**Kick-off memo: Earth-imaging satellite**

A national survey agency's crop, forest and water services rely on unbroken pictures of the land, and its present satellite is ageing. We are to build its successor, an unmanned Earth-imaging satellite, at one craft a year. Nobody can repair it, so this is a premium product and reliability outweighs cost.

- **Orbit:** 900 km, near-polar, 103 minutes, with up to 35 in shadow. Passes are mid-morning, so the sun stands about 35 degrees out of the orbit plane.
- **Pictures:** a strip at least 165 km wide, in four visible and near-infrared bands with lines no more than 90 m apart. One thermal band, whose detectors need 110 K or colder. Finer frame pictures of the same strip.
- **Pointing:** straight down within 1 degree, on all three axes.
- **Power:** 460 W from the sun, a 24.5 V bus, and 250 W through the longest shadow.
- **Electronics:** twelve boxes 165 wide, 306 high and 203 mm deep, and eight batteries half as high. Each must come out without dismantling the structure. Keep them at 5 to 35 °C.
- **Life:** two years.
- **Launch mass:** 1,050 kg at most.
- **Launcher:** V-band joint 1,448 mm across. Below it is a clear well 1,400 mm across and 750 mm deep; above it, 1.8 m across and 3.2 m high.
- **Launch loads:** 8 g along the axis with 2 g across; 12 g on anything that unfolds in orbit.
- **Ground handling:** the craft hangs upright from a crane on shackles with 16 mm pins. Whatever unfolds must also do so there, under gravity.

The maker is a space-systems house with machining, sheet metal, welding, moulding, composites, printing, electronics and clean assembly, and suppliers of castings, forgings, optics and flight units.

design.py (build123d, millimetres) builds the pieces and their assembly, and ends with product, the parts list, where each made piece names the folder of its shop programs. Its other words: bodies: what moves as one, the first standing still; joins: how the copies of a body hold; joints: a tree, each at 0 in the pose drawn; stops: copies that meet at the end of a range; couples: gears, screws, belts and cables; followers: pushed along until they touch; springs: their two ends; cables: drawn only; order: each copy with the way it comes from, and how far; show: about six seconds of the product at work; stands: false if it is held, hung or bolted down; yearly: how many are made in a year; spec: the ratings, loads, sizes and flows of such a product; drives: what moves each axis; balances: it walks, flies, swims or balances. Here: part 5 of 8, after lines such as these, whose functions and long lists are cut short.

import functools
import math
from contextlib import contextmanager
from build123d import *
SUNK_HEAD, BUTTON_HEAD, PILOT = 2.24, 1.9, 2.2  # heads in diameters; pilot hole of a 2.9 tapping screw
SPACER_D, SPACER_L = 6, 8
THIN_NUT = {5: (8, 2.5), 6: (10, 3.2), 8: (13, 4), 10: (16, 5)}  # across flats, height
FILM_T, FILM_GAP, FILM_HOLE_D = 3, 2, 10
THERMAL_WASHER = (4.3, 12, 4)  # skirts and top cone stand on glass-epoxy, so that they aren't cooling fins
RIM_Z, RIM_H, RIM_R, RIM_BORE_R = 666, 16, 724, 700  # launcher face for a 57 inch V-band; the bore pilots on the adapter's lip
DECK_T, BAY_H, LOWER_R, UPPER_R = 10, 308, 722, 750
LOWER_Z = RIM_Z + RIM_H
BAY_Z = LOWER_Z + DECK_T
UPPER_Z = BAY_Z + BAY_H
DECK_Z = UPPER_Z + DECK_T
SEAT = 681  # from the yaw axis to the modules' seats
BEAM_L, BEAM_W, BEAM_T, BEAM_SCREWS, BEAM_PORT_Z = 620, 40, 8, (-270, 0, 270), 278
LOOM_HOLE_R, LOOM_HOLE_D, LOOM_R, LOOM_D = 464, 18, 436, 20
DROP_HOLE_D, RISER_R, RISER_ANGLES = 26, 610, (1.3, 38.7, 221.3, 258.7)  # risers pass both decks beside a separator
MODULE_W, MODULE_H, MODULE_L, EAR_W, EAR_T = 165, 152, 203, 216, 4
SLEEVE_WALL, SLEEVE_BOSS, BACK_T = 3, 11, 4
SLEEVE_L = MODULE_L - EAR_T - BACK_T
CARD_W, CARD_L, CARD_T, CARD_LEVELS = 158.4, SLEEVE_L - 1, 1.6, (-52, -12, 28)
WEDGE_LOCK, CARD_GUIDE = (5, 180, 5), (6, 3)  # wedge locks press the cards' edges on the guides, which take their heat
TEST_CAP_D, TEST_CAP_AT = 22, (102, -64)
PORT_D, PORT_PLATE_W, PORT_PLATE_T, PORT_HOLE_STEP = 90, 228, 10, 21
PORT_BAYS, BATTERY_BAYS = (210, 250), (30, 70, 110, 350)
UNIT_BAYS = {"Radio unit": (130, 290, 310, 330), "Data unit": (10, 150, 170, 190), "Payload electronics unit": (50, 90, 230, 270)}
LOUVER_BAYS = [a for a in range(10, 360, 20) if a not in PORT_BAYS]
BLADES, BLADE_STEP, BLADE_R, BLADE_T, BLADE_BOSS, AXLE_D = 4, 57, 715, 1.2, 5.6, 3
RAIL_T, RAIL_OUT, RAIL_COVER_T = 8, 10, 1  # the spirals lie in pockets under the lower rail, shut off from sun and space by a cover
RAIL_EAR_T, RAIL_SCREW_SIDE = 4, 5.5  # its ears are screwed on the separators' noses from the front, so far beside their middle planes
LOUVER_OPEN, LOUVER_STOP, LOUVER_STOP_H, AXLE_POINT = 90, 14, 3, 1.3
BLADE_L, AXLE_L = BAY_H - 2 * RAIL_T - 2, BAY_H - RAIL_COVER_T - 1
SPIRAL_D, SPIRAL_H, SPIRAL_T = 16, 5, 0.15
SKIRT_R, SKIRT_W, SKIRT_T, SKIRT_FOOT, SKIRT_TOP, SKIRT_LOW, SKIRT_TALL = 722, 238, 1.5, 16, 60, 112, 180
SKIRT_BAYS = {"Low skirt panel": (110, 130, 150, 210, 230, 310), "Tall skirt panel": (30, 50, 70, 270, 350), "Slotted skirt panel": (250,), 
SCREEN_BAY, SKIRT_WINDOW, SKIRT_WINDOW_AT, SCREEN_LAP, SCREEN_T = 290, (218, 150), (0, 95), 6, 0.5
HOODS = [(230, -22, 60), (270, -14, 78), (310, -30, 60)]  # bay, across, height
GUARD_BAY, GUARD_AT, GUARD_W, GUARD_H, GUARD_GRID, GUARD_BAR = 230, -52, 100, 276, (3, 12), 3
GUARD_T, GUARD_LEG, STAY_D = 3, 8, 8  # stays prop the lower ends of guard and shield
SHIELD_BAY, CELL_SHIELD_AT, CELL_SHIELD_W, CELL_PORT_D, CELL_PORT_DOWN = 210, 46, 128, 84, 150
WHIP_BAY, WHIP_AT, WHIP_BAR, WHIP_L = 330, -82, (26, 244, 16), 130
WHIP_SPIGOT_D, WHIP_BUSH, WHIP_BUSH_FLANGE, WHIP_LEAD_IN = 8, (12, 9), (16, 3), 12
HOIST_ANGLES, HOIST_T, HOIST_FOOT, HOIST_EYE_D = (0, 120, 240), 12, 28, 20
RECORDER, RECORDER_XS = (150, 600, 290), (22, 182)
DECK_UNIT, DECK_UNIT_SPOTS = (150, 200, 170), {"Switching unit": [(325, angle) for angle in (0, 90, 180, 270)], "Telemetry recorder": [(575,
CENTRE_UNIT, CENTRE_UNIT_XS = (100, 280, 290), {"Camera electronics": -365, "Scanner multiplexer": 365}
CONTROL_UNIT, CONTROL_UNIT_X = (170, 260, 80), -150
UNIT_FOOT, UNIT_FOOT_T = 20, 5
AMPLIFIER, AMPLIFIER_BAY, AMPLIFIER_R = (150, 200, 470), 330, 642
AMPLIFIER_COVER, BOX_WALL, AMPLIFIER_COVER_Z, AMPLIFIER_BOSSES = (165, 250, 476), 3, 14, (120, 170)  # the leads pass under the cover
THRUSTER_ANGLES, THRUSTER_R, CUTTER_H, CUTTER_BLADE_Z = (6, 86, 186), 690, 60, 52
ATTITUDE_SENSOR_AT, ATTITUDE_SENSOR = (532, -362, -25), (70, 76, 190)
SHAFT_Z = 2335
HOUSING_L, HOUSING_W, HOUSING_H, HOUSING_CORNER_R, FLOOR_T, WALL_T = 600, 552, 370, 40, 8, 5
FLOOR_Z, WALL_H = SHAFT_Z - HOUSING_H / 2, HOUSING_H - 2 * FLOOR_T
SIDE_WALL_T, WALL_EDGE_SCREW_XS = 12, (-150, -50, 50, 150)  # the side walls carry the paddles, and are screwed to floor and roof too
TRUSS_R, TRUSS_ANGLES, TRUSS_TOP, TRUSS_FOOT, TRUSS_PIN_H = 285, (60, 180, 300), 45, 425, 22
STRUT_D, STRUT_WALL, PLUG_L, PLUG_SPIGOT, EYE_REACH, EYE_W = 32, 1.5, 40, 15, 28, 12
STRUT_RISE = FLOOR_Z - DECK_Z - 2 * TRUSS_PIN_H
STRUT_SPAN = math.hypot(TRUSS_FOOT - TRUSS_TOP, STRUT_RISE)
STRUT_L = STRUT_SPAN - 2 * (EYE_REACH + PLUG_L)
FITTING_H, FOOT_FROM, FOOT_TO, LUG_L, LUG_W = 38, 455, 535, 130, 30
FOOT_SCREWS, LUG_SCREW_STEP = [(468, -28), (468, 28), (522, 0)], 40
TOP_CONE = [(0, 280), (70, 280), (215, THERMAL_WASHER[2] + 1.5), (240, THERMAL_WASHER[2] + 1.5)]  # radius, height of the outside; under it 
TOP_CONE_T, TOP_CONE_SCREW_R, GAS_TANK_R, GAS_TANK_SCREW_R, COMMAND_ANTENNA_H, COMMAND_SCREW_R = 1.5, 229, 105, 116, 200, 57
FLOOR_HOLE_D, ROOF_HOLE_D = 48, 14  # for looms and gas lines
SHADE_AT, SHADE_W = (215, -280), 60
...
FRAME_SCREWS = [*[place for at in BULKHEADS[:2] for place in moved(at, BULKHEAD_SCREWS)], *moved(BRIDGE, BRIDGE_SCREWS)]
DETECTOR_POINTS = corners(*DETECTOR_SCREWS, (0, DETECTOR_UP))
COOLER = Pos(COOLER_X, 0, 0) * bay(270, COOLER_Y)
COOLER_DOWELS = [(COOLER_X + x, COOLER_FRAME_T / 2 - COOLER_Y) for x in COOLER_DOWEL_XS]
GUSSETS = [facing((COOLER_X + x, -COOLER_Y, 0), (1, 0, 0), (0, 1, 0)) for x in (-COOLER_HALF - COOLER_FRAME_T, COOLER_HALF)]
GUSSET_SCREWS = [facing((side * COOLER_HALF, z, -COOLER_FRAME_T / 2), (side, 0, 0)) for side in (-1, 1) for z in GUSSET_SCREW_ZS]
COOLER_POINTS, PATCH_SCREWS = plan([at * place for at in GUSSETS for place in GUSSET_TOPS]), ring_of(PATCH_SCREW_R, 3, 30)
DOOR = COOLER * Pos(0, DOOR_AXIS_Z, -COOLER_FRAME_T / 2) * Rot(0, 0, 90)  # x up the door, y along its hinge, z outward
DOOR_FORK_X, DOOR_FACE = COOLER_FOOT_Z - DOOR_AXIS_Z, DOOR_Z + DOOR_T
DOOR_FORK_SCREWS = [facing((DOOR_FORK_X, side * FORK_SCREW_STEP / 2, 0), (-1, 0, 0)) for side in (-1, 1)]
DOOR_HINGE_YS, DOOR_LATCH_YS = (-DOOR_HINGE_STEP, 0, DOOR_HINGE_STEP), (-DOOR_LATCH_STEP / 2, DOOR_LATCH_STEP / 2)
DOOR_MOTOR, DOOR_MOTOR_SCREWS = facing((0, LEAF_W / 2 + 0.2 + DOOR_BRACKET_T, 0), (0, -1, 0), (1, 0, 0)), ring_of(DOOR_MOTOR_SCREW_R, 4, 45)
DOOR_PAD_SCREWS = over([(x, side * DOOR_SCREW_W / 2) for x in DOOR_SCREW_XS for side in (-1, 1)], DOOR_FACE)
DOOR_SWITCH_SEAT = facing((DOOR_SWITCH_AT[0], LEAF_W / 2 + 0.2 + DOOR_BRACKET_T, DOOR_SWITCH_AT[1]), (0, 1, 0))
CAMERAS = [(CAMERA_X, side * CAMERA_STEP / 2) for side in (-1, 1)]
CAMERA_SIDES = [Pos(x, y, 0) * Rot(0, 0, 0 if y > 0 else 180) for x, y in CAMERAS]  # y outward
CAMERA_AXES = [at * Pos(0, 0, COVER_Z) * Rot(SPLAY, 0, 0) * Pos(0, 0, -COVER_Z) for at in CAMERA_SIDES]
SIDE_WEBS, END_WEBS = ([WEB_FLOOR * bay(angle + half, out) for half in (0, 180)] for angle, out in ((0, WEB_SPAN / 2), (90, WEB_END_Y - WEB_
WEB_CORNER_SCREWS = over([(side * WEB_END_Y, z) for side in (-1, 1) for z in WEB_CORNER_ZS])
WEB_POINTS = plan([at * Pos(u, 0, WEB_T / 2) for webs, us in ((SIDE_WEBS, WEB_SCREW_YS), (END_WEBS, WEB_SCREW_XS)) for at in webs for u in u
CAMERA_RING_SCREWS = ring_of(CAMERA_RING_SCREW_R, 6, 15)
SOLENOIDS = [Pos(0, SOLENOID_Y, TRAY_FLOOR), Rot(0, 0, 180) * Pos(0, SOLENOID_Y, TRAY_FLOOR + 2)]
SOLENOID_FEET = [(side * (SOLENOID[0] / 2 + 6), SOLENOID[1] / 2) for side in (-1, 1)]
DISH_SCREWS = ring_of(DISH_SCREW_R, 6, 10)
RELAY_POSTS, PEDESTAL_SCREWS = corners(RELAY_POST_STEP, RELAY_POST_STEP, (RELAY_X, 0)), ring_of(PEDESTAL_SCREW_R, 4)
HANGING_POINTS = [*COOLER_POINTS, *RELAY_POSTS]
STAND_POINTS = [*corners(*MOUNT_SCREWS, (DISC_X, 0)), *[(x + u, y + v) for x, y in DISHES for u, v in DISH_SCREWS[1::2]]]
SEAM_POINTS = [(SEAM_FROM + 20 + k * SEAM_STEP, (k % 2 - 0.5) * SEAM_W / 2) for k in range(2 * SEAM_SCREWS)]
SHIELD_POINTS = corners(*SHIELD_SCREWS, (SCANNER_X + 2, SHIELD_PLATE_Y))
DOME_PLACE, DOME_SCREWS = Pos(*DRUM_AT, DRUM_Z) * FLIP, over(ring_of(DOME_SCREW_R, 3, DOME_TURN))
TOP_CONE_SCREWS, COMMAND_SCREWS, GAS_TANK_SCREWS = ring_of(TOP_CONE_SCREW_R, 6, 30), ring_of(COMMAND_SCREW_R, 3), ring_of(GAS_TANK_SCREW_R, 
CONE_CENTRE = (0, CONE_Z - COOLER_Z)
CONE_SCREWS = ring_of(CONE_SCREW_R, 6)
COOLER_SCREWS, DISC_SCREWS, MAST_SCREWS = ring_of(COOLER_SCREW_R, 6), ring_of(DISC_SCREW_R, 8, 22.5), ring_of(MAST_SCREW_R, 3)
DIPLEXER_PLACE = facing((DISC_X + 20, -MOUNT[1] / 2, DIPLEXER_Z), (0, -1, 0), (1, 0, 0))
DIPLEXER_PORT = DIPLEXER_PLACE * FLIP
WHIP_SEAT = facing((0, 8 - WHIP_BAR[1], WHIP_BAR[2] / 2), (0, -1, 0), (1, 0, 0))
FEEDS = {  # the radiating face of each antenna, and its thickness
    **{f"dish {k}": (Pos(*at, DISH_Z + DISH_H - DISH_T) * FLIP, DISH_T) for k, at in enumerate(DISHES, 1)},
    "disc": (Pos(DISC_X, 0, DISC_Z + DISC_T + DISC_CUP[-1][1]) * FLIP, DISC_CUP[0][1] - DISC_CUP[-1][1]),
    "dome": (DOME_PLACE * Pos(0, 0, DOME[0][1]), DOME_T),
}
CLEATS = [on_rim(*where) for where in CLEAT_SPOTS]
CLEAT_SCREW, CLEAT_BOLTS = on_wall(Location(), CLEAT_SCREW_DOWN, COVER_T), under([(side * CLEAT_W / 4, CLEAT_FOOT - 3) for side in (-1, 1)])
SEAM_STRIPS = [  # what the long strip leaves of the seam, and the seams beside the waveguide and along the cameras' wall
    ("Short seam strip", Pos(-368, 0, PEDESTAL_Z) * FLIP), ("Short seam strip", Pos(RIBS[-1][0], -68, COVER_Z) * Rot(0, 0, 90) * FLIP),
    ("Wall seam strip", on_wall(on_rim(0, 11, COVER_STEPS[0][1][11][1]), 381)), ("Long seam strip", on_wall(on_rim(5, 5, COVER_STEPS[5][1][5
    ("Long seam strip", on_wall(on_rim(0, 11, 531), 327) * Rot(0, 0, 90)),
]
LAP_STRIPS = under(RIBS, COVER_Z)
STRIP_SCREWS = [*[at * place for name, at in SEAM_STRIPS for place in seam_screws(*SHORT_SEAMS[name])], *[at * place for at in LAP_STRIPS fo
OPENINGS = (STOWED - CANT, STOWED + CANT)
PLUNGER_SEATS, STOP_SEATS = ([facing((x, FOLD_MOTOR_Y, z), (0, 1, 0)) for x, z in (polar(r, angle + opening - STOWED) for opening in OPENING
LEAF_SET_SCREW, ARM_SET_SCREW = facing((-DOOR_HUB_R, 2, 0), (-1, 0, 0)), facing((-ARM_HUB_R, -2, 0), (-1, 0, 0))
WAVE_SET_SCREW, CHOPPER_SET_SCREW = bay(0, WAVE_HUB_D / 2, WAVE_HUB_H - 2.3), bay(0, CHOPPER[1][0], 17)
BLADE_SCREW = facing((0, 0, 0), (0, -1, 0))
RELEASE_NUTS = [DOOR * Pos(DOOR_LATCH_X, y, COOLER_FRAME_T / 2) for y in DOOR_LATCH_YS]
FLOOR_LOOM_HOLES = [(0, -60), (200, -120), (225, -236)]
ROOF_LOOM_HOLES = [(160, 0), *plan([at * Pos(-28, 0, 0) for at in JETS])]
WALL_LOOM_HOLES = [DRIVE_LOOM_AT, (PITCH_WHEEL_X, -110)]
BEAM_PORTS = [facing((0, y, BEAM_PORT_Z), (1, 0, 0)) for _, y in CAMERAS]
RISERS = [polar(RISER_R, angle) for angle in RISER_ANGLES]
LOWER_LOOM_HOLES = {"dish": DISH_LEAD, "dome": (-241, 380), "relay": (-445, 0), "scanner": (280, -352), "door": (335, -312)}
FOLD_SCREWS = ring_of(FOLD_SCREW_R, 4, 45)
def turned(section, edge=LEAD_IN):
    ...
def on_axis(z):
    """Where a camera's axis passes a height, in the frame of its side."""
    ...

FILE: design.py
def make_relay_ground_plate():
    lightening = [(x + i * 12.5 + j * 0.5, y + i * 3.7 + j * 14) for x, y in RELAY_HOLE_GROUPS for i in (-1, 1) for j in (-1, 1)]
    with BuildPart() as ground:
        plate(outline(RELAY_PLATE), RELAY_PLATE_T)
        holes(over(lightening), RELAY_HOLE_D, 0, RELAY_PLATE_T)
        clearance(over(corners(*BOOT_SCREWS) + MAST_SCREWS), 2.9, RELAY_PLATE_T)
        clearance(over(PEDESTAL_SCREWS), 5, RELAY_PLATE_T)
        bore(2 * MAST[1][0] + 0.6, 0, RELAY_PLATE_T)
    return ground.part


def make_relay_mast():
    with BuildPart() as mast:
        turned(MAST)
        for k in range(MAST_RIBS):
            rib = Plane.XZ.rotated((0, 0, k * 360 / MAST_RIBS)).offset(-1.5)
            plate(outline([(10, -5), (37, -5), (17, -117), (10, -117)], rib), 3, rib.z_dir)
        holes(over(MAST_SCREWS), PILOT, -10, 0)
        bore(8, DIPOLES[1][2] - 4, MAST[0][1])
        for _, turn, z in DIPOLES:
            holes([bay(turn, 0, z)], DIPOLE_D + 0.3, -20, 20)
    return mast.part


def dipole(length):
    with BuildPart() as rod:  # one of its two arms
        disc(DIPOLE_D, DIPOLE_GAP / 2, length / 2)
    return rod.part


def make_short_dipole():
    return dipole(DIPOLES[0][0])


def make_long_dipole():
    return dipole(DIPOLES[1][0])


# ================================================================ layout: places, joins and order of assembly
PLACES, BODIES, JOINS, ORDER = {}, {"craft": []}, [], []
JOINTS, COUPLES, FOLLOWERS, STOPS, SPRINGS, MOTORS = [], [], [], [], [], []
BENCH = [ORDER]
HERE = Location()
X, Y, Z = (1, 0, 0), (0, 1, 0), (0, 0, 1)
BACK_X, BACK_Y, BACK = (-1, 0, 0), (0, -1, 0), (0, 0, -1)
UNLATCHED = {"latch line": BOLT_STROKE}


def xyz(vector):
    return [round(c, 5) + 0.0 for c in vector]


def spot(at, point=(0, 0, 0)):
    return xyz((at * Pos(*point)).position)


def heading(at, way):
    return xyz((at * Pos(*way)).position - at.position)


def new_copy(name, at, body=None):
    PLACES.setdefault(name, []).append(at)
    label = f"{name}-{len(PLACES[name])}"
    if body:
        BODIES.setdefault(body, []).append(label)
    return label


def put_all(name, places, way=Z, travel=40, body=None):
    """Copies that each come from their own side; those that come the same way share a step."""
    labels, steps = [], {}
    for at in places:
        labels.append(new_copy(name, at, body))
        steps.setdefault(tuple(heading(at, way)), []).append(labels[-1])
    BENCH[-1] += [{"put": copies, "from": list(side), "travel": travel} for side, copies in steps.items()]
    return labels


def put(name, at, way=Z, travel=40, body=None):
    return put_all(name, [at], way, travel, body)[0]


def put_unit(at, way, travel, *parts):
    """The parts of one bought unit, each as (name, place, body)."""
    labels = [new_copy(*part) for part in parts]
    BENCH[-1].append({"put": labels, "from": heading(at, way), "travel": travel})
    return labels


def screws(kind, size, length, places, grip, body=None):
    name = f"{kind} screw {'' if kind == 'Tapping' else 'M'}{size}x{length}"
    return put_all(name, [at * Pos(0, 0, grip) for at in places], Z, length + 2, body)


@contextmanager
def aside(name, at, way, travel):
    """What is put inside is built on the bench first, and then goes in as one."""
    BENCH.append([])
    yield
    steps = BENCH.pop()
    BENCH[-1] += [{"group": name, "steps": steps}, {"put": ["@" + name], "from": heading(at, way), "travel": travel}]


def join(kind, one, *others):
    JOINS.extend([one, other, kind] for other in others)


def joint(name, on, at, axis=Z, kind="hinge", **more):
    JOINTS.append({"name": name, "type": kind, "on": on, "moves": name, "at": spot(at), "axis": heading(at, axis), **more})


def motor(name, by, rated, peak, speed):
    MOTORS.append({"joint": name, "by": by, "rated": rated, "peak": peak, "speed": speed})


def stop(name, at, *between):
    STOPS.append({"joint": name, "at": at, "between": list(between)})


def bearing(name, at, way, inner_body, outer_body):
    return put_unit(at, way, 40, (name + " inner ring", at, inner_body), (name + " outer ring", at, outer_body))


def footed(name, at, feet, size):
    label = put(name, at)
    screws("Cap", size, 12, moved(at, over(feet)), UNIT_FOOT_T)
    return label


def grommets(wall, places, d, t, way=Z, body=None):
    join("glue", wall, *put_all(f"Grommet {d}x{t}", places, way, t + 4, body))


def drive_card(at):
    posts = moved(at, over(CARD_HOLES))
    put_all("Spacer", posts)
    put("Drive card", at * Pos(0, 0, SPACER_L))
    screws("Cap", 3, 14, posts, SPACER_L + CARD_T)


def lay_scanner():
    aft, primary, spider = BULKHEADS
    put("Scanner side plate", SIDE_PLATES[0])
    with aside("focal plane", SCANNER, X, 60):
        wall = put("Aft bulkhead", aft)
        at = aft * Pos(0, -CHOPPER_DROP, BULKHEAD_T) * FLIP
        by = put_unit(at, BACK, 40, ("Stepper", at, None), ("Stepper shaft", at, "shutter wheel"))
        screws("Cap", 3, 16, moved(at, over(STEPPER_SCREWS)), BULKHEAD_T)
        join("glue", wall, put("Calibration lamp", aft * Pos(0, -2 * CHOPPER_DROP, 0)))
        put("Shutter wheel", at, body="shutter wheel")
        screws("Set", 3, 5, [at * CHOPPER_SET_SCREW], MOTOR_FLAT + 5 - CHOPPER[1][0], "shutter wheel")
        put("Detector unit", aft * Pos(0, 0, BULKHEAD_T))
        screws("Cap", 6, 16, moved(aft, over(DETECTOR_POINTS, BULKHEAD_T)), UNIT_FOOT_T)
    joint("shutter wheel", "craft", at)
    motor("shutter wheel", by, 0.06, 0.13, 2450)
    with aside("telescope", SCANNER, X, 60):
        lay_telescope(primary, spider)
    with aside("mirror mount", SCANNER, X, 60):
        lay_scan_mirror()
    put("Scanner side plate", SIDE_PLATES[1])
    screws("Cap", 5, 20, FRAME_SCREWS, SIDE_T)
    screws("Cap", 4, 16, HOLDER_BOLTS, SIDE_T)  # last, with the holders where the pivots put them
    put_all("Scanner rail", SCANNER_RAILS)
    screws("Countersunk", 5, 25, [at * place for at in SCANNER_RAILS for place in RAIL_TIES], SCANNER_RAIL[2])
    drive_card(SIDE_PLATES[1] * Pos(*SCANNER_CARD_AT, SIDE_T))


def lay_telescope(primary, spider):
    floor, web = primary * Pos(0, 0, TUBE_SEAT) * FLIP, BULKHEAD_T - TUBE_SEAT
    cell = spider * Pos(0, 0, web + FOCUS_SHIM[2])
    wall = put("Primary bulkhead", primary)
    hub = put("Primary hub", floor * Rot(0, 0, 180))
    screws("Cap", 4, 16, moved(primary, over(HUB_SCREWS, TUBE_SEAT)), web)
    join("glue", hub, put("Primary mirror", floor * Pos(0, 0, HUB_SHOULDER)))  # by its bore, clear of the aluminium
    join("glue", hub, put("Primary baffle", floor * Pos(0, 0, BAFFLE_Z)))
    tube = put("Telescope tube", floor, travel=60)
    with aside("spider", spider, BACK, 60):
        vanes = put("Spider bulkhead", spider)
        join("glue", tube, wall, vanes)
        join("glue", vanes, put("Secondary baffle", spider * Pos(0, 0, web)))
        put_all("Focus shim", moved(spider, over(CELL_SCREWS, web)))
        join("glue", put("Secondary cell", cell), put("Secondary mirror", cell * Pos(0, 0, CELL_H)))
        screws("Cap", 4, 16, moved(spider, under(CELL_SCREWS, web)), web)


def lay_scan_mirror():
    body, reach = "scan mirror", MIRROR_SWING + MIRROR_REBOUND
    bridge = put("Mirror bridge", BRIDGE)
    bumpers = {f"bumper {k}": at for k, at in enumerate(moved(BRIDGE, under([(0, -BUMPER_Y), (0, BUMPER_Y)])), 1)}
    units = [put_unit(at, Z, 40, ("Mirror bumper", at, None), ("Bumper plunger", at, name)) for name, at in bumpers.items()]
    by = put_unit(BRIDGE, BACK, 40, ("Torquer coil", BRIDGE * Pos(0, TORQUER_Y, 0) * FLIP, None), ("Torquer magnet", MIRROR * Pos(0, TORQUER_Y, MIRROR_T / 2), body))
    join("glue", bridge, by[0], put("Scan monitor", BRIDGE * Pos(0, -TORQUER_Y, 0) * FLIP))
    with aside("pivoted mirror", MIRROR, BACK, 40):
        glass = put("Scan mirror", MIRROR, body=body)
        pads = put_all("Striker pad", moved(MIRROR, STRIKER_SEATS), body=body)
        for at in PIVOTS:
            put_unit(at, Z, 30, ("Flex pivot housing", at, None), ("Flex pivot core", at, body))
        screws("Set", 4, 8, moved(MIRROR, MIRROR_SET_SCREWS), PIVOT_D / 2 + 8 - MIRROR_T / 2, body)
        put_all("Pivot holder", PIVOTS)
        screws("Set", 4, 6, [at * HOLDER_SET_SCREW for at in PIVOTS], PIVOT_D / 2 + 6 - HOLDER[0] / 2)
    join("glue", glass, by[1])
    join("press", glass, *pads)
    joint(body, "craft", MIRROR, X, range=[-reach, reach])
    motor(body, by, 0.5, 0.54, 180)
    for (name, at), (case, plunger), pad in zip(bumpers.items(), units, pads):
        joint(name, "craft", at, BACK, "slide", range=[0, BUMPER_STROKE])
        FOLLOWERS.append({"joint": name, "between": [plunger, pad], "toward": -1})
        for end in (0, BUMPER_STROKE):
            stop(name, end, plunger, case)


def lay_shutter(at, name, shut):
    plunger = at * Pos(0, -2 - SHUTTER_STROKE * shut, SOLENOID_AXIS)
    with aside(name + " drive", at, Z, 50):
        by = put_unit(at, Z, 40, ("Shutter solenoid", at, None), ("Shutter plunger", plunger, name))
        put("Shutter blade", plunger, BACK_Y, body=name)
        screws("Button", 3, 6, [plunger * BLADE_SCREW], SHUTTER_T, name)
    screws("Cap", 3, 10, moved(at, over(SOLENOID_FEET)), 3)
    joint(name, "craft", plunger, Y if shut else BACK_Y, "slide", range=[0, SHUTTER_STROKE])
    for end in (0, SHUTTER_STROKE):
        stop(name, end, *by[::-1])
    motor(name, by, 8, 20, 3000)


def lay_cameras():
    top = BASEPLATE_Z + BASEPLATE[2]
    put("Camera baseplate", Pos(CAMERA_X, 0, BASEPLATE_Z))
    for k, (side, axis) in enumerate(zip(CAMERA_SIDES, CAMERA_AXES), 1):
        tray = axis * Pos(0, 0, TRAY_Z)
        put("Tray wedge", side * on_axis(BASEPLATE_Z) * FLIP)
        with aside(f"shutter {k}", tray, BACK, 40):
            put("Shutter tray", tray)
            lay_shutter(tray * SOLENOIDS[0], f"opening blade {k}", True)
            lay_shutter(tray * SOLENOIDS[1], f"closing blade {k}", False)
        put("Head wedge", side * on_axis(top))
        put("Camera head", axis * Pos(0, 0, HEAD_Z))
        screws("Cap", 5, 45, moved(tray, over(corners(*VIDICON_SCREWS), TRAY[2])), HEAD_Z + UNIT_FOOT_T - TRAY_Z - TRAY[2])
        put("Camera lens", axis * Pos(0, 0, LENS_Z), BACK)
        screws("Cap", 4, 12, moved(tray, under(corners(*LENS_SCREWS))), UNIT_FOOT_T)


def lay_cooler():
    inside = COOLER * Pos(0, 0, -COOLER_FRAME_T) * Rot(0, 180, 0)
    mouth = inside * Pos(0, COOLER_Z, 0)
    ring_at = mouth * Pos(0, 0, STANDOFF[1])
    cone_at = ring_at * Pos(*CONE_CENTRE, RADIATOR_T)
    floor = cone_at * Pos(0, 0, COOLER_CONE[0][1] - COOLER_T)
    patch = floor * Pos(0, 0, -PATCH_STANDOFF[1])
    frame = put("Cooler frame", COOLER)
    dowel_at, pin_at = over(COOLER_DOWELS, LOWER_Z + DOWEL_PROUD - LOCATING_DOWEL[1])
    join("press", frame, put("Locating dowel", dowel_at))
    join("glue", frame, put("Diamond pin", pin_at))
    put_all("Cooler gusset", GUSSETS[:1], BACK)
    put_all("Cooler gusset", GUSSETS[1:])
    screws("Cap", 5, 20, moved(COOLER, GUSSET_SCREWS), COOLER_FRAME_T)
    put_all("Thermal standoff", moved(mouth, over(COOLER_SCREWS)))
    radiator = put("Cooler radiator", ring_at)
    screws("Button", 4, 10, moved(ring_at, over(COOLER_SCREWS)), RADIATOR_T)
    with aside("cold stage", cone_at, Z, 60):
        put("Cold patch", patch)
        put_all("Patch standoff", moved(patch, over(PATCH_SCREWS)))
        join("glue", put("Cooler cone", cone_at, travel=140), put("Cooler window", floor * Pos(0, 0, COOLER_T)))
        screws("Button", 3, 6, moved(floor, over(PATCH_SCREWS)), COOLER_T)
    screws("Button", 3, 6, moved(cone_at, over(CONE_SCREWS)), COOLER_T)
    join("glue", radiator, put("Radiator blanket", ring_at * Pos(0, 0, RADIATOR_T), travel=140))
    join("glue", frame, put("Cooler blanket", inside, travel=140))


def hinge_pin(at, leaf, body):
    join("press", leaf, put("Hinge pin", at * facing((0, -HINGE_W / 2, 0), Y), travel=HINGE_W + 2, body=body))


def lay_door():
    body = "cooler door"
    hinges = [DOOR * Pos(0, y, 0) for y in DOOR_HINGE_YS]
    face = DOOR * DOOR_MOTOR
    bracket = put("Door motor bracket", DOOR, BACK_X)
    screws("Cap", 4, 20, moved(DOOR, DOOR_FORK_SCREWS), DOOR_BRACKET_FOOT)
    motor(body, put_unit(face, BACK, 40, ("Door motor", face, None), ("Door motor shaft", face, body)), 12, 18, 12)
    screws("Countersunk", 4, 12, moved(face, over(DOOR_MOTOR_SCREWS)), DOOR_BRACKET_T)
    put("Door switch", DOOR * DOOR_SWITCH_SEAT * Pos(0, 0, 0.5 - DOOR_BRACKET_T), travel=30)
    put("Switch nut", DOOR * DOOR_SWITCH_SEAT, travel=DOOR_SWITCH[1])
    put_all("Door fork", hinges[::2], BACK_X)
    screws("Cap", 4, 16, [at * place for at in hinges[::2] for place in DOOR_FORK_SCREWS], FORK_BASE)
    stop(body, DOOR_OPEN, put("Door drive leaf", DOOR, BACK_Y, body=body), bracket)
    screws("Set", 4, 6, [DOOR * LEAF_SET_SCREW], DOOR_SHAFT_D / 2 + 6 - DOOR_HUB_R, body)
    for at in hinges[::2]:
        hinge_pin(at, put("Door leaf", at, body=body), body)
    with aside("lined door", DOOR, Z, 60):
        join("glue", put("Cooler door", DOOR, body=body), put("Door shield", DOOR * Pos(0, 0, DOOR_Z - DOOR_SHIELD_T), BACK, body=body))
    BENCH[-1][-1] = {"put": ["@lined door"], "path": [[0, 0, 60], [0, -60, 0]]}
    screws("Button", 4, 10, [at * place for at in hinges for place in DOOR_PAD_SCREWS], DOOR_PAD_T, body)
    put_all("Release nut", RELEASE_NUTS)
    for k, y in enumerate(DOOR_LATCH_YS, 1):
        bolt = DOOR * Pos(DOOR_LATCH_X, y, DOOR_FACE)
        with aside(f"door catch {k}", DOOR, Z, 40):
            put("Door latch", DOOR * Pos(0, y, DOOR_FACE), body=body)
            screws("Cap", 6, 12, [bolt], DOOR_LATCH[2], body)
            put("Latch nut", bolt * FLIP, body=body)
    screws("Button", 4, 12, moved(DOOR, over([(x, y) for x in DOOR_LATCH_SCREW_XS for y in DOOR_LATCH_YS], DOOR_FACE)), DOOR_LATCH[2], body)
    joint(body, "craft", DOOR, BACK_Y, range=[0, DOOR_OPEN])


def lay_stand(name, tube, end, at, z, lead_at):
    """A tube with a plate welded on each end, hung under the deck."""
    top = Pos(*at, LOWER_Z - END_PLATE_T)
    with aside(name, HERE, BACK, 40):
        foot = put(end, Pos(*at, z))
        middle = put(tube, Pos(*at, z + END_PLATE_T))
        head = put(end, top)
        join("weld", middle, foot, head)
        grommets(head, [top * Pos(*lead_at)], COAX_HOLE_D, END_PLATE_T)


def lay_power_module(at, name):
    with aside(name, at, Z, 260):
        put("Module sleeve", at)
        put("Module back", at * Pos(0, 0, -SLEEVE_L - BACK_T), BACK)
        screws("Countersunk", 3, 10, moved(at, under(SLEEVE_PORTS, -SLEEVE_L)), BACK_T)
        edge = (MODULE_W - CARD_GUIDE[0]) / 2 - SLEEVE_WALL
        for k, level in enumerate(CARD_LEVELS, 1):
            slot = at * Pos(0, level, -SLEEVE_L / 2) * Rot(-90, 0, 0)
            with aside(f"{name} card {k}", slot, BACK_Y, SLEEVE_L + 5):
                join("glue", put("Regulator card", slot), *put_all("Wedge lock", moved(slot, over([(-edge, 0), (edge, 0)], CARD_T))))
        put("Module face", at)
        screws("Countersunk", 3, 10, moved(at, over(SLEEVE_PORTS)), EAR_T)


def lay_bays():
    def halves(angle):
        return [bay(angle, SEAT, z) for z in HALF_BAY_ZS]

    def ears(angle):
        return [place for at in halves(angle) for place in moved(at, over(HALF_EARS))]

    for angle in PORT_BAYS:
        for k, at in enumerate(halves(angle), 1):
            lay_power_module(at, f"power module {angle}.{k}")
        ports = put_all("Port plate", [at * Pos(0, 0, EAR_T) for at in halves(angle)], travel=60)
        screws("Button", 4, 20, ears(angle), EAR_T + PORT_PLATE_T)
    join("glue", ports[-1], put("Test socket cap", halves(PORT_BAYS[-1])[-1] * Pos(*TEST_CAP_AT, EAR_T + PORT_PLATE_T)))
    for angle in BATTERY_BAYS:
        put_all("Battery module", halves(angle), travel=260)
        screws("Button", 4, 12, ears(angle), EAR_T)
    for name, angles in UNIT_BAYS.items():
        for at in (bay(angle, SEAT, BAY_MIDDLE) for angle in angles):
            put(name, at, travel=260)
            screws("Button", 4, 12, moved(at, over(FULL_EARS)), EAR_T)
    for angle, at in zip(LOUVER_BAYS, LOUVERS):
        pivots = moved(at, over([(x, 0) for x in BLADE_XS]))
        names = [f"louver {angle}.{k}" for k in range(1, BLADES + 1)]
        with aside(f"louver set {angle}", at, Y, 60):
            rail = put("Louver rail", at)
            spirals = put_all("Bimetal spiral", [pivot * Pos(0, 0, RAIL_COVER_T + 0.5) for pivot in pivots], BACK)
            cover = put("Louver rail cover", at, BACK)
            axles = put_unit(at, Z, 20, *[("Louver axle", pivot * Pos(0, 0, RAIL_COVER_T), name) for pivot, name in zip(pivots, names)])
            blades = put_unit(at, Z, BAY_H, *[("Louver blade", pivot * Pos(0, 0, (BAY_H - BLADE_L) / 2), name) for pivot, name in zip(pivots, names)])
            put("Louver top rail", at * Pos(0, 0, BAY_H - RAIL_T))
        join("glue", rail, cover, *spirals)
        for name, pivot, spiral, axle, blade in zip(names, pivots, spirals, axles, blades):
            join("glue", axle, blade)
            joint(name, "craft", pivot, range=[0, LOUVER_OPEN], holds_by="load")
            for end in (0, LOUVER_OPEN):
                stop(name, end, blade, rail)
            level = RAIL_COVER_T + SPIRAL_H / 2
            SPRINGS.append({"copy": spiral, "from": ["craft", spot(pivot, (SPIRAL_D / 2 - 0.1, 0, level))], "to": [name, spot(pivot, (-AXLE_D / 2 - 0.1, 0, level))]})
    screws("Button", 3, 10, [at * Pos(0, 0, z) * place for at in LOUVERS for z in (0, BAY_H - RAIL_T) for place in RAIL_SCREWS], RAIL_EAR_T)

def lay_ring():
    grommets(put("Lower deck", Pos(0, 0, LOWER_Z)), over([*LOWER_LOOM_HOLES.values(), *RISERS], LOWER_Z), LOOM_HOLE_D, DECK_T)
    put_all("Cover cleat", CLEATS, BACK)
    screws("Cap", 4, 12, [at * place for at in CLEATS for place in CLEAT_BOLTS], UNIT_FOOT_T)
    put_all("Separator", [Rot(0, 0, angle) * Pos(0, 0, BAY_Z) for angle in VERTICES if angle not in HOIST_ANGLES])
    put_all("Hoist separator", [Rot(0, 0, angle) * Pos(0, 0, BAY_Z) for angle in HOIST_ANGLES])
    screws("Countersunk", 6, 20, under(INNER_PORTS, BAY_Z), DECK_T)
    put("Separation ring", Pos(0, 0, RIM_Z), BACK)
    screws("Countersunk", 6, 40, under(OUTER_PORTS, BAY_Z), DECK_T + RIM_H)
    with aside("camera box", HERE, BACK, 40):
        put_all("Camera end web", END_WEBS)
        put_all("Camera side web", SIDE_WEBS)
        screws("Cap", 6, 25, [at * place for at in SIDE_WEBS for place in WEB_CORNER_SCREWS], WEB_T)
    screws("Countersunk", 6, 25, over(WEB_POINTS, LOWER_Z), DECK_T)
    grommets(put_all("Crossbeam", BEAM_PLACES)[0], moved(BEAM_PLACES[0], BEAM_PORTS), LOOM_HOLE_D, BEAM_T, BACK)
    screws("Countersunk", 5, 16, under(BEAM_POINTS, BAY_Z), DECK_T)
    for name, lay in (("scanner", lay_scanner), ("cameras", lay_cameras), ("cooler", lay_cooler)):
        with aside(name, HERE, BACK, 260):
            lay()
    screws("Cap", 6, 20, SCANNER_BOLTS, SCANNER_RAIL[2])
    screws("Cap", 6, 25, under(WEB_POINTS, LOWER_Z - WEB_H), BASEPLATE[2])
    for k, at in enumerate(DISHES, 1):
        lay_stand(f"dish stand {k}", "Dish post", "Dish post end", at, DISH_Z + DISH_H, DISH_LEAD_AT)
    lay_stand("disc stand", "Antenna mount", "Antenna mount end", (DISC_X, 0), MOUNT_Z, MOUNT_LEAD_AT)
    grommets("Antenna mount-1", [DIPLEXER_PORT], LOOM_HOLE_D, BOX_WALL, BACK)
    screws("Countersunk", 5, 16, over(STAND_POINTS, LOWER_Z), DECK_T)
    put_all("Shroud post", over(SHROUD_POSTS, SHROUD_Z + BLANKET_T), BACK)
    screws("Countersunk", 4, 20, over(SHROUD_POSTS, LOWER_Z), DECK_T)
    put_all("Relay post", over(RELAY_POSTS, RELAY_TOP), BACK)
    screws("Countersunk", 5, 20, over(HANGING_POINTS, LOWER_Z), DECK_T)
    for at in RECORDERS:
        footed("Video recorder", at, unit_feet(RECORDER), 6)
    for name, at in CENTRE_UNITS:
        footed(name, at, unit_feet(CENTRE_UNIT), 5)
    deck = put("Upper deck", Pos(0, 0, UPPER_Z))
    grommets(deck, over(LOOM_HOLES, UPPER_Z), DROP_HOLE_D, DECK_T)
    grommets(deck, over(RISERS, UPPER_Z), LOOM_HOLE_D, DECK_T)
    screws("Countersunk", 6, 20, over(INNER_PORTS + PLAIN_PORTS, UPPER_Z), DECK_T)
    screws("Countersunk", 5, 16, over(BEAM_POINTS, UPPER_Z), DECK_T)
    lay_bays()


def lay_decks():
    join("glue", "Upper deck-1", put("Deck blanket", Pos(0, 0, DECK_Z)))
    put_all("Hoist lug", HOISTS)
    screws("Cap", 8, 60, over(HOIST_POINTS, DECK_Z), HOIST_FOOT)
    rest = put("Paddle rest", REST_PLACE)
    screws("Cap", 6, 20, moved(REST_PLACE, over(REST_SCREWS)), REST_FOOT_T)
    join("press", rest, *put_all("Rest dowel", moved(REST_PLACE, over(REST_DOWELS, REST_H + SHOE_T - 1 - LOCATING_DOWEL[1]))))
    footed("Hydrazine tank", Pos(0, 0, DECK_Z), TANK_SCREWS, 6)
    for name, at in DECK_UNITS:
        footed(name, at, unit_feet(DECK_UNIT), 5)
    for at in THRUSTERS:
        footed("Hydrazine thruster", at, FOOT_PAIR, 4)
    footed("Cable cutter", CUTTER_PLACE, FOOT_PAIR, 4)
    footed("Wideband amplifier", AMPLIFIER_PLACE, unit_feet(AMPLIFIER), 5)
    with aside("amplifier hood", HERE, Z, AMPLIFIER_TOP):
        join("weld", put("Amplifier cover", AMPLIFIER_PLACE * Pos(0, 0, AMPLIFIER_COVER_Z)), put("Amplifier cover lid", AMPLIFIER_PLACE * Pos(0, 0, AMPLIFIER_TOP)))
    screws("Button", 4, 12, moved(AMPLIFIER_PLACE, AMPLIFIER_SCREWS), BOX_WALL)
    skirt_feet = [place for at in SKIRTS.values() for place in moved(at, SKIRT_HOLES)]
    put_all("Thermal washer", skirt_feet)
    skirts = {angle: put(name, SKIRTS[angle], travel=100) for name, angles in SKIRT_BAYS.items() for angle in angles}
    screened = SKIRTS[SCREEN_BAY]
    with aside("screened skirt", screened, Z, 100):
        skirts[SCREEN_BAY] = put("Screened skirt panel", screened)
        join("glue", skirts[SCREEN_BAY], put("Skirt screen", screened, BACK))
    screws("Button", 4, 12, skirt_feet, THERMAL_WASHER[2] + SKIRT_T)
    footed("Sun sensor", SUN_SENSOR_PLACE, SUN_SENSOR_FEET, 4)
    for angle, sideways, height in HOODS:
        join("glue", skirts[angle], put("Blanket hood", SKIRTS[angle] * Pos(sideways, height, SKIRT_T)))
    feet, foot = moved(GUARD_PLACE, over(GUARD_FEET, SPACER_L)), CELL_SHIELD_PLACE * Pos(*SHIELD_FOOT)
    join("glue", f"Louver rail-{LOUVER_BAYS.index(GUARD_BAY) + 1}", *put_all("Guard stay", feet))
    join("glue", f"Port plate-{2 * PORT_BAYS.index(SHIELD_BAY) + 1}", put("Shield stay", foot))
    put_all("Spacer", moved(GUARD_PLACE, over(WIDE_PAIR)))
    put("Louver guard", GUARD_PLACE * Pos(0, 0, SPACER_L))
    screws("Button", 3, 16, moved(GUARD_PLACE, over(WIDE_PAIR)), SPACER_L + GUARD_T)
    screws("Button", 3, 8, feet, GUARD_T)
    put("Beacon pad", WHIP_PLACE)
    arm = put("Beacon arm", WHIP_PLACE * Pos(0, 0, SPACER_L))
    screws("Cap", 3, 30, moved(WHIP_PLACE, over(CLOSE_PAIR)), SPACER_L + WHIP_BAR[2])
    seat = WHIP_PLACE * Pos(0, 0, SPACER_L) * WHIP_SEAT
    join("glue", put("Whip bush", seat), arm, put("Beacon whip", seat * Pos(0, 0, WHIP_BUSH_FLANGE[1])))
    with aside("test cells", CELL_SHIELD_PLACE, Z, 40):
        join("glue", put("Test cell shield", CELL_SHIELD_PLACE), put("Test cell panel", CELL_SHIELD_PLACE * Pos(0, -CELL_PORT_DOWN, 0), BACK))
    screws("Button", 3, 8, [*moved(CELL_SHIELD_PLACE, over(WIDE_PAIR)), foot], SKIRT_T)


def lay_truss():
    put_all("Truss foot", FEET)
    screws("Cap", 6, 45, [place for at in FEET for place in moved(at, over(FOOT_SCREWS))], FITTING_H)
    lean = math.degrees(math.atan2(TRUSS_FOOT - TRUSS_TOP, STRUT_RISE))
    for k, (angle, side) in enumerate(((angle, side) for angle in TRUSS_ANGLES for side in (-1, 1)), 1):
        foot = bay(angle, TRUSS_R, DECK_Z + TRUSS_PIN_H, side * TRUSS_FOOT) * Rot(0, 0, side * lean)
        at = foot * Pos(0, EYE_REACH + PLUG_L, 0) * Rot(-90, 0, 0)
        with aside(f"strut {k}", foot, Z, 20):
            join("weld", put("Strut tube", at), *put_all("Strut plug", [at * FLIP, at * Pos(0, 0, STRUT_L)]))
            for n, end in enumerate((foot, foot * Pos(0, STRUT_SPAN, 0) * Rot(0, 0, 180)), 1):
                with aside(f"strut end {k}.{n}", end, BACK_Y, 40):
                    put("Rod end", end)
                    put("Jam nut", end * facing((0, EYE_REACH - THIN_NUT[8][1], 0), Y, X), travel=20)
    screws("Cap", 8, 25, [place for at in FEET for place in moved(at, FOOT_PINS)], EYE_W)


def lay_wheel(name, at, scans=False):
    def level(z):
        return at * Pos(0, 0, z)

    with aside(name + " unit", at, Z, 40):
        base, post = put("Wheel base", at), put("Wheel post", at)
        screws("Countersunk", 3, 10, moved(at, under(POST_SCREWS, WHEEL_BASE_T)), WHEEL_BASE_T)
        join("glue", base, post, put("Lead seal", at * Pos(WHEEL_LEAD_R, 0, 0)))  # the bond lines seal the case
        by = put_unit(at, Z, 70, ("Wheel stator", level(WHEEL_STATOR_Z), None), ("Wheel rotor", level(WHEEL_STATOR_Z), name))
        with aside(name + " rotor", at, Z, 70):
            flywheel = put("Flywheel", at, body=name)
            lower = bearing("Small bearing", level(WHEEL_BEARING_ZS[0]), BACK, None, name)
            put("Wheel spacer", level(WHEEL_BEARING_ZS[0] + WHEEL_BEARING[2]))
            join("press", flywheel, lower[1], bearing("Small bearing", level(WHEEL_BEARING_ZS[1]), Z, None, name)[1])
        put("Wheel collar", at)
        join("glue", post, by[0])
        join("glue", flywheel, by[1])
        if scans:
            join("glue", post, put("Bolometer", level(POST_TOP - BOLOMETER_L)))
            join("glue", flywheel, put("Scanner prism", level(PRISM_Z), body=name))
        else:
            join("glue", post, put("Post plug", level(POST_TOP - POST_PLUG_L)))
        put("Wheel O-ring", level(O_RING_Z), travel=80)
        join("glue", put("Wheel case", at, travel=80), put("Scanner window" if scans else "Wheel plug", level(WINDOW_Z)))
    screws("Cap", 4, 16, moved(at, over(WHEEL_SCREWS)), WHEEL_BASE_T + WHEEL_FLANGE_T)
    joint(name, "craft", at)
    motor(name, by, 0.05, 0.1, 7200)


def lay_gear_case(k, at):
    paddle, pinion, rotor = f"paddle {k}", f"pinion {k}", f"drive rotor {k}"
    side = at * Pos(*PINION_AT)
    reducer, face = side * Pos(0, 0, SPLINE_Z) * FLIP, side * Pos(0, 0, MOTOR_Z)
    case = put("Gear case", at)
    dowels = put_all("Case dowel", moved(at, over(DOWELS, -LID_T - DOWEL_L / 2)))
    foot = bearing("Small bearing", side * Pos(0, 0, PINION_BEARING_Z), BACK, pinion, None)
    small = put("Pinion shaft", side, BACK, 60, pinion)
    put("Reducer spacer", side, BACK)
    cup = put("Flexspline", reducer, body=pinion)
    screws("Cap", 3, 8, moved(side, under(CUP_SCREWS, SPLINE_Z + CUP_L)), CUP_BOSS_T, pinion)
    put("Circular spline", reducer)
    put("Motor adapter", side, BACK)
    with aside(f"drive motor {k}", at, BACK, 40):
        clocked = face * Rot(0, 0, MOTOR_TURN)
        put("Motor plate", clocked)
        by = put_unit(face, BACK, 40, ("Stepper", clocked, None), ("Stepper shaft", face, rotor))
        screws("Countersunk", 3, 8, moved(clocked, over(STEPPER_SCREWS)), MOTOR_PLATE_T)
        wave = put("Wave generator", reducer, BACK, body=rotor)
        screws("Set", 3, 5, [reducer * WAVE_SET_SCREW], MOTOR_FLAT + 5 - WAVE_HUB_D / 2, rotor)
    screws("Cap", 3, 55, moved(side, under(SPLINE_SCREWS, CASE_Z)), CASE_Z - MOTOR_Z)
    inner = bearing("Main bearing", at * Pos(0, 0, MAIN_BEARING_ZS[0]), Z, paddle, None)
    with aside(f"output {k}", at, Z, 50):
        shaft = put("Array shaft", at, body=paddle)
        grommets(shaft, [at * SHAFT_PORT], SHAFT_HOLE_D, SLEEVE_GROMMET_L, body=paddle)
        plug = put("Shaft plug", at * Pos(0, 0, ARRAY_SHAFT[0][1]), BACK, body=paddle)
        put("Shaft key", at * keyway(KEY_ZS[0]), body=paddle)
        big = put("Main gear", at, BACK, body=paddle)
    tip = bearing("Tip bearing", side * Pos(0, 0, -LID_T), Z, pinion, None)
    lid = put("Gear case lid", at, travel=240)
    screws("Countersunk", 4, 20, moved(at, over(LID_SCREWS, -LID_T)), LID_T)
    pot = put_unit(at, BACK, 40, *[(name, at * Pos(0, 0, CASE_Z), body) for name, body in (("Potentiometer", None), ("Potentiometer shaft", paddle))])
    screws("Cap", 3, 6, moved(at, under(POT_SCREWS, CASE_Z)), POT_FLANGE_T)
    for kind, one, others in (("press", case, (foot[1], inner[1], *dowels)), ("press", small, (foot[0], tip[0])), ("press", lid, (tip[1],)), ("press", shaft, (inner[0],)), ("glue", plug, (shaft, pot[1]))):
        join(kind, one, *others)
    joint(paddle, "craft", at, after={**UNLATCHED, f"fold {k}": OPENINGS[k - 1]})
    joint(pinion, "craft", side)
    joint(rotor, "craft", side)
    COUPLES.append({"follows": pinion, "drive": paddle, "ratio": -GEAR_TEETH / PINION_TEETH, "between": [small, big]})
    COUPLES.append({"follows": rotor, "drive": pinion, "ratio": -REDUCER_RATIO, "between": [wave, cup], "unit": True})
    motor(paddle, by, 68, 68, 1)  # 0.13 N m through 767 to 1, at 70 per cent


def lay_snout(k, at):
    paddle, shaft = f"paddle {k}", f"Array shaft-{k}"
    with aside(f"snout {k}", at, Z, 240):
        snout = put("Drive snout", at)
        grommets(snout, [at * SNOUT_PORT], SNOUT_HOLE_D, SLEEVE_GROMMET_L)
        rings = put_unit(at, BACK, 90, *[(name, at * Pos(0, 0, SLIP_RING_Z), body) for name, body in (("Slip ring brushes", None), ("Slip ring rotor", paddle))])
    screws("Cap", 6, 20, moved(at, over(SNOUT_SCREWS, SIDE_WALL_T)), SNOUT_FLANGE_T)
    screws("Cap", 4, 40, moved(at, over(MOUNT_POINTS, -LID_T)), LID_T + SIDE_WALL_T + SNOUT_FLANGE_T)
    outer = put_unit(at, Z, 140, *[(f"Outer bearing {name} ring", at * Pos(0, 0, OUTER_Z), body) for name, body in (("inner", paddle), ("outer", None))])
    put("Bearing shim", at * Pos(0, 0, SNOUT_END), travel=130)
    cap = put("Bearing cap", at, travel=130)
    screws("Cap", 4, 16, moved(at, over(CAP_SCREWS, CAP_FLANGE_Z)), CAP_FLANGE_T)
    join("press", cap, put("Shaft seal", at * Pos(0, 0, SEAL_Z), travel=130))
    put("Shaft key", at * keyway(KEY_ZS[1]), body=paddle)
    for kind, one, other in (("press", shaft, outer[0]), ("glue", shaft, rings[1]), ("glue", snout, rings[0])):
        join(kind, one, other)


def lay_housing():
    floor = put("Housing floor", Pos(0, 0, FLOOR_Z))
    grommets(floor, over(FLOOR_LOOM_HOLES, FLOOR_Z), FLOOR_HOLE_D, FLOOR_T)
    join("glue", floor, put("Housing heater", Pos(*HEATER_AT, FLOOR_Z + FLOOR_T)))
    put_all("Truss lug", LUGS, BACK_Y)
    screws("Countersunk", 6, 20, [place for at in LUGS for place in moved(at, LUG_SCREWS)], FLOOR_T)
    lay_wheel("yaw wheel", Pos(YAW_WHEEL_X, 0, FLOOR_Z + FLOOR_T))
    footed("Attitude control unit", CONTROL_UNIT_PLACE, unit_feet(CONTROL_UNIT), 5)
    for at in (Pos(0, 0, SHAFT_Z) * Rot(0, 0, turn) for turn in (0, 180)):
        put("Corner post", at * Pos(*POST_CENTRE))
        put("Corner post", at * FLIP * Pos(*POST_CENTRE), BACK)
    screws("Countersunk", 6, 20, under(POST_PORTS, FLOOR_Z + FLOOR_T), FLOOR_T)
    for k, at in enumerate(DRIVES, 1):
        inside = at * Pos(PITCH_WHEEL_X, 0, 0) * FLIP
        with aside(f"side {k}", at, Z, 160):
            grommets(put("Side wall", at), moved(at, over(WALL_LOOM_HOLES)), LOOM_HOLE_D, SIDE_WALL_T)
            with aside(f"paddle drive {k}", at, BACK, 240):
                lay_gear_case(k, at)
            lay_snout(k, at)
            if k == 1:
                put("Yaw gyro", inside)
                screws("Cap", 4, 16, moved(inside, over(WHEEL_SCREWS)), WHEEL_BASE_T + WHEEL_FLANGE_T)
            else:
                lay_wheel("pitch wheel", inside)
        screws("Button", 4, 20, moved(at, over(SIDE_WALL_HOLES)), SIDE_WALL_T)
    for k, at in enumerate(ENDS, 1):
        with aside(f"end {k}", at, Z, 40):
            put("End wall", at)
            drive_card(at * END_CARD)
            lay_wheel(f"roll wheel {k}", at * Pos(0, 0, WALL_T), scans=True)
        screws("Button", 4, 12, moved(at, over(END_WALL_HOLES)), WALL_T)
    top = Pos(0, 0, ROOF_Z)
    roof = put("Housing roof", top * Pos(0, 0, -FLOOR_T))
    grommets(roof, over(ROOF_LOOM_HOLES, ROOF_Z - FLOOR_T), ROOF_HOLE_D, FLOOR_T)
    screws("Countersunk", 6, 20, over(POST_PORTS, ROOF_Z - FLOOR_T), FLOOR_T)
    screws("Cap", 5, 20, under(WALL_EDGE_POINTS, FLOOR_Z + FLOOR_T) + over(WALL_EDGE_POINTS, ROOF_Z - FLOOR_T), FLOOR_T)
    join("glue", floor, put("Floor blanket", Pos(0, 0, FLOOR_Z - FILM_T), BACK, 60))
    for k, (side, end) in enumerate(zip(DRIVES, ENDS), 1):
        join("glue", f"Side wall-{k}", put("Side blanket", side * Pos(0, 0, SIDE_WALL_T), travel=240))
        join("glue", f"End wall-{k}", put("End blanket", end * Pos(0, 0, WALL_T), travel=140))
    footed("Gas tank", top, GAS_TANK_SCREWS, 4)
    for at in JETS:
        footed("Gas jet", at, FOOT_PAIR, 4)
    join("glue", roof, *put_all("Roof blanket", [top, top * Rot(0, 0, 180)]))
    put_all("Thermal washer", over(TOP_CONE_SCREWS, ROOF_Z))
    with aside("ground plane", top, Z, 240):
        join("glue", put("Top cone", top), put("Cone doubler", top * Pos(0, 0, TOP_CONE[0][1] - TOP_CONE_T) * FLIP, travel=290))
    screws("Button", 4, 12, over(TOP_CONE_SCREWS, ROOF_Z), THERMAL_WASHER[2] + TOP_CONE_T)
    put("Command antenna", top * Pos(0, 0, TOP_CONE[0][1]))
    screws("Button", 3, 8, over(COMMAND_SCREWS, ROOF_Z + TOP_CONE[0][1]), 3)
    join("glue", roof, put("Roof shade", top * Pos(*SHADE_AT)))


def washered(places, t, length):
    put_all("Large washer", [at * Pos(0, 0, t) for at in places], travel=10)
    screws("Button", 4, length, places, t + LARGE_WASHER[2])

def lay_feed(name, radiator):
    at, t = FEEDS[name]
    put_unit(at, Z, 30, *[(f"Feed {part}", at, None) for part in ("socket", "insulator", "pin")])
    put("Feed nut", at * Pos(0, 0, -t) * FLIP, travel=20)
    put(radiator, at * Pos(0, 0, FEED_Z), travel=20)


def lay_underside():
    for name, (at, size) in HUNG_UNITS.items():
        footed(name, at, unit_feet(size), 5)
    join("glue", "Attitude sensor-1", put("Sensor lens", HUNG_UNITS["Attitude sensor"][0] * Pos(0, 0, ATTITUDE_SENSOR[2] - 8)))
    covers, doublers = [], {
        "Front cover": [("Seam doubler", Pos(*SEAM_POINTS[0], COVER_Z))],
        "Rear cover": [("Seam doubler", Pos(*SEAM_POINTS[1], COVER_Z)), ("Dome doubler", Pos(*DRUM_AT, DRUM_Z) * Rot(0, 0, -DOME_TURN)),
                       *[("Shield doubler", Pos(*p, SHIELD_Z) * Rot(0, 0, 90)) for p in SHIELD_POINTS[::2]]],
    }
    for (name, inside), camera in zip(doublers.items(), CAMERAS):
        with aside(name.lower() + " with doublers", HERE, BACK, LOWER_Z - DRUM_Z):
            covers.append(put(name, HERE))
            join("glue", covers[-1], *[put(doubler, at * Pos(0, 0, COVER_T), travel=LOWER_Z - DRUM_Z) for doubler, at in inside])
            put("Lens hood", Pos(*camera, COVER_Z + COVER_T), travel=LOWER_Z - DRUM_Z)
            put("Camera port ring", Pos(*camera, COVER_Z - CAMERA_RING_T), BACK)
            screws("Button", 3, 12, moved(Pos(*camera), under(CAMERA_RING_SCREWS, COVER_Z + COVER_T)), COVER_T + CAMERA_RING_T)
    washered([at * CLEAT_SCREW for at in CLEATS], COVER_T, 10)
    put("Cooler shroud", HERE, BACK)
    washered(under(SHROUD_POSTS, SHROUD_Z + BLANKET_T), BLANKET_T, 12)
    join("glue", covers[0], *put_all("Vent ring", [Pos(*vent) * FLIP for vent in VENTS]))
    for cover, at in zip(covers, under(COVER_PATCH_SPOTS, COVER_Z)):
        join("glue", cover, put("Cover patch", at))
    put("Seam strip", Pos(0, 0, COVER_Z - SEAM_T), BACK)
    screws("Button", 3, 8, under(SEAM_POINTS, COVER_Z), SEAM_T)
    put_all("Lap strip", LAP_STRIPS)
    for name, at in SEAM_STRIPS:
        put(name, at)
    screws("Tapping", 2.9, 6.5, STRIP_SCREWS, SEAM_T)
    join("glue", put("Waveguide", Pos(*WAVEGUIDE_AT, COVER_Z - WAVEGUIDE[2] / 2), BACK), *covers)
    mouth = Pos(SCANNER_X, MIRROR_Y, 0)
    put("Shield gasket", mouth * Pos(0, 0, SHIELD_Z - GASKET_T), BACK)
    with aside("sun shield", HERE, BACK, 40):
        base = put("Shield plate", mouth * Pos(0, 0, SUN_SHIELD_H))
        join("weld", base, put("Sun shield", mouth, BACK), put("Shield collar", mouth * Pos(0, 0, SUN_SHIELD_H - SUN_SHIELD_T), BACK, SHIELD_Z))
    screws("Button", 3, 12, under(SHIELD_POINTS, SHIELD_Z), SHIELD_PLATE_T + GASKET_T)
    for k, at in enumerate(DISHES, 1):
        with aside(f"wideband antenna {k}", HERE, BACK, 40):
            put("Wideband dish", Pos(*at, DISH_Z))
            lay_feed(f"dish {k}", "Dish feed")
        screws("Button", 5, 8, moved(Pos(*at), under(DISH_SCREWS, DISH_Z + DISH_H)), DISH_T)
    join("glue", "Antenna mount-1", put("Diplexer", DIPLEXER_PLACE))
    put("Backing disc", Pos(DISC_X, 0, MOUNT_Z - BACKING_T), BACK)
    with aside("disc antenna", HERE, BACK, 40):
        put("Disc antenna cup", Pos(DISC_X, 0, DISC_Z + DISC_T))
        lay_feed("disc", "Disc radiator")
    screws("Cap", 5, 12, under(corners(*MOUNT_SCREWS, (DISC_X, 0)), MOUNT_Z), BACKING_T + FEEDS["disc"][1])
    put("Radome disc", Pos(DISC_X, 0, DISC_Z), BACK)
    screws("Button", 3, 8, moved(Pos(DISC_X, 0), under(DISC_SCREWS, DISC_Z + DISC_T)), DISC_T)
    with aside("dome antenna", HERE, BACK, 40):
        put("Antenna dome", DOME_PLACE)
        lay_feed("dome", "Dome feed")
    screws("Button", 3, 8, moved(DOME_PLACE, DOME_SCREWS), DOME_T)
    relay = Pos(RELAY_X, 0, RELAY_Z)
    put("Relay boot", relay * Pos(0, 0, RELAY_PLATE_T), BACK)
    put("Relay pedestal", relay * Pos(0, 0, RELAY_PLATE_T), BACK, PEDESTAL_H + 4)
    screws("Cap", 5, 20, under(RELAY_POSTS, RELAY_TOP), PEDESTAL_ROOF_T)
    with aside("relay antenna", HERE, BACK, 40):
        put("Relay ground plate", relay)
        mast = put("Relay mast", relay, BACK)
        screws("Tapping", 2.9, 9.5, moved(relay, over(MAST_SCREWS)), RELAY_PLATE_T)
        for name, (_, turn, z) in zip(("Short dipole", "Long dipole"), DIPOLES):
            join("glue", mast, *put_all(name, [relay * bay(turn + half, 0, z) for half in (0, 180)]))
    screws("Button", 5, 12, moved(relay, under(PEDESTAL_SCREWS, RELAY_PLATE_T)), RELAY_PLATE_T)
    screws("Tapping", 2.9, 9.5, moved(relay, under(corners(*BOOT_SCREWS), RELAY_PLATE_T)), RELAY_PLATE_T)


def lay_panel(at, shoe, fitting, body):
    front = put("Paddle front skin", at, body=body)
    core = put("Paddle core", at, body=body)
    back = put("Paddle back skin", at, body=body)
    join("glue", core, front, back)
    join("glue", front, put("Paddle cells", at, BACK, body=body))
    put_all("Latch shim", moved(at, LATCH_SHIMS), BACK, body=body)
    put_all(fitting, moved(at, LATCHES), body=body)
    for length, latches in ((10, LATCHES[1:-1]), (16, (LATCHES[0], LATCHES[-1]))):
        screws("Button", 3, length, [at * latch * place for latch in latches for place in LATCH_SCREWS], LATCH_FOOT_T, body)
    put("Paddle shoe", at * shoe, body=body)
    screws("Cap", 3, 14, moved(at * shoe, SHOE_SCREWS), SHOE_T, body)
    diodes = at * on_back(*DIODE_PLATE_AT)
    join("glue", back, put("Diode strip", diodes, body=body), *put_all("Terminal block", [at * on_back(*p) for p in TERMINALS], body=body))
    join("glue", back, *put_all("Wire tape", [at * on_back(*p) for p in TACK_TAPES], body=body))
    put_all("Spacer", moved(at, DIODE_POSTS), body=body)
    put("Diode plate", diodes * Pos(0, 0, SPACER_L), body=body)
    screws("Button", 3, 16, moved(at, DIODE_POSTS), SPACER_L + DIODE_PLATE[2], body)


def lay_paddle(k, at):
    paddle, body = f"paddle {k}", f"fold {k}"
    fold, panel = at * FOLD, PANELS[k - 1]
    with aside(f"wing {k}", at, X, 60):
        join("glue", put("Paddle root", at, body=paddle), put("Root cells", at * Pos(0, 0, -ROOT_T / 2), BACK, body=paddle))
        put("Shaft clamp", at * CLAMP, BACK, body=paddle)
        screws("Cap", 5, 25, moved(at * CLAMP, CLAMP_SCREWS), CLAMP_FLANGE_T, paddle)
        forks = [fold * Pos(0, y, 0) for y in HINGE_YS]
        for y, fork in zip(HINGE_YS, forks):
            put("Hinge fork" if y == LOCATING_HINGE_Y else "Floating fork", fork, X, body=paddle)
        screws("Cap", 4, 16, [place for fork in forks for place in moved(fork, FORK_SCREWS)], FORK_BASE, paddle)
        with aside(f"fold motor {k}", fold, X, 60):
            pin = fold * STOP_SEATS[k - 1] * Pos(0, 0, -STOP_PIN[1])
            join("press", put("Fold motor bracket", fold, body=paddle), put("Stop pin", pin, body=paddle))
            motor(body, put_unit(fold, Y, 40, ("Fold motor", fold * FOLD_MOTOR, paddle), ("Fold motor shaft", panel * FOLD_MOTOR, body)), 50, 75, 12)
            screws("Countersunk", 5, 16, moved(fold * FOLD_MOTOR, over(FOLD_SCREWS)), FOLD_BRACKET_T, paddle)
        screws("Countersunk", BRACKET_SCREW_D, 25, moved(fold, BRACKET_SCREWS), BRACKET_FOOT[0], paddle)
        put("Latch plunger", fold * PLUNGER_SEATS[k - 1], travel=20, body=paddle)
        put("Plunger nut", fold * PLUNGER_SEATS[k - 1], travel=PLUNGER_L + 2, body=paddle)
        put("Fold arm", panel, BACK_Y, 28, body)
        screws("Set", 4, 6, [panel * ARM_SET_SCREW], FOLD_SHAFT_D / 2 + 6 - ARM_HUB_R, body)
        for y in HINGE_YS:
            hinge_pin(panel * Pos(0, y, 0), put("Hinge leaf", panel * Pos(0, y, 0), body=body), body)
        with aside(f"panel {k}", panel, X, 110):
            lay_panel(panel, SHOES[k - 1], ("Latch housing", "Lacing eye")[k - 1], body)
        screws("Button", 4, 16, moved(panel, LEAF_SCREWS), STRAP_T, body)
        screws("Button", 4, 25, moved(panel, ARM_SCREWS), ARM_T, body)
    cap = put("Clamp cap", at * CLAMP, X, body=paddle)
    screws("Cap", 5, 35, moved(at * CLAMP, PINCH_SCREWS), CLAMP_CAP[1][0], paddle)
    join("clamp", f"Array shaft-{k}", f"Shaft clamp-{k}", cap)
    joint(body, paddle, fold, BACK_Y, range=[0, OPENINGS[k - 1]], after=UNLATCHED)
    stop(body, 0, f"Paddle shoe-{k}", f"Rest dowel-{k}")
    stop(body, OPENINGS[k - 1], f"Fold arm-{k}", f"Stop pin-{k}")


def lay_latches():
    """The taut line holds nine sprung bolts down in the second paddle's eyes. Once it is cut they spring up, and it goes with the first paddle."""
    body, bolts = "latch line", [PANELS[0] * at * BOLT for at in LATCHES]
    dogs = put_all("Latch dog", bolts, BACK_Y, body=body)
    for k, at in enumerate(bolts, 1):
        head = at * Pos(0, 0, SPRING_Z + SPRING_FITTED)
        with aside(f"sprung bolt {k}", at, Z, BOLT_L - SPRING_FITTED + 2):
            put("Latch bolt", head, body=body)
            spring = put("Latch spring", at * Pos(0, 0, SPRING_Z), BACK, BOLT_L + 2, "fold 1")
        SPRINGS.append({"copy": spring, "from": ["fold 1", spot(at, (0, 0, SPRING_Z))], "to": [body, spot(head)]})
    put("Latch line", CUTTER_PLACE * Pos(0, 0, CUTTER_BLADE_Z), travel=2 * PANEL_HALF + CUTTER_H, body=body)
    for place, d in zip(DOG_SCREWS, (BOLT_D - 0.02, LINE_D)):
        screws("Set", 3, 5, [at * place for at in bolts], d / 2 + 5 + DOG_OUTLINE[2], body)
    joint(body, "fold 1", bolts[len(bolts) // 2], Z, "slide", range=[0, BOLT_STROKE])
    for end in (0, BOLT_STROKE):
        stop(body, end, dogs[0], "Latch housing-1")


WHEELS = ("roll wheel 1", "roll wheel 2", "pitch wheel", "yaw wheel")
lay_ring()
lay_decks()
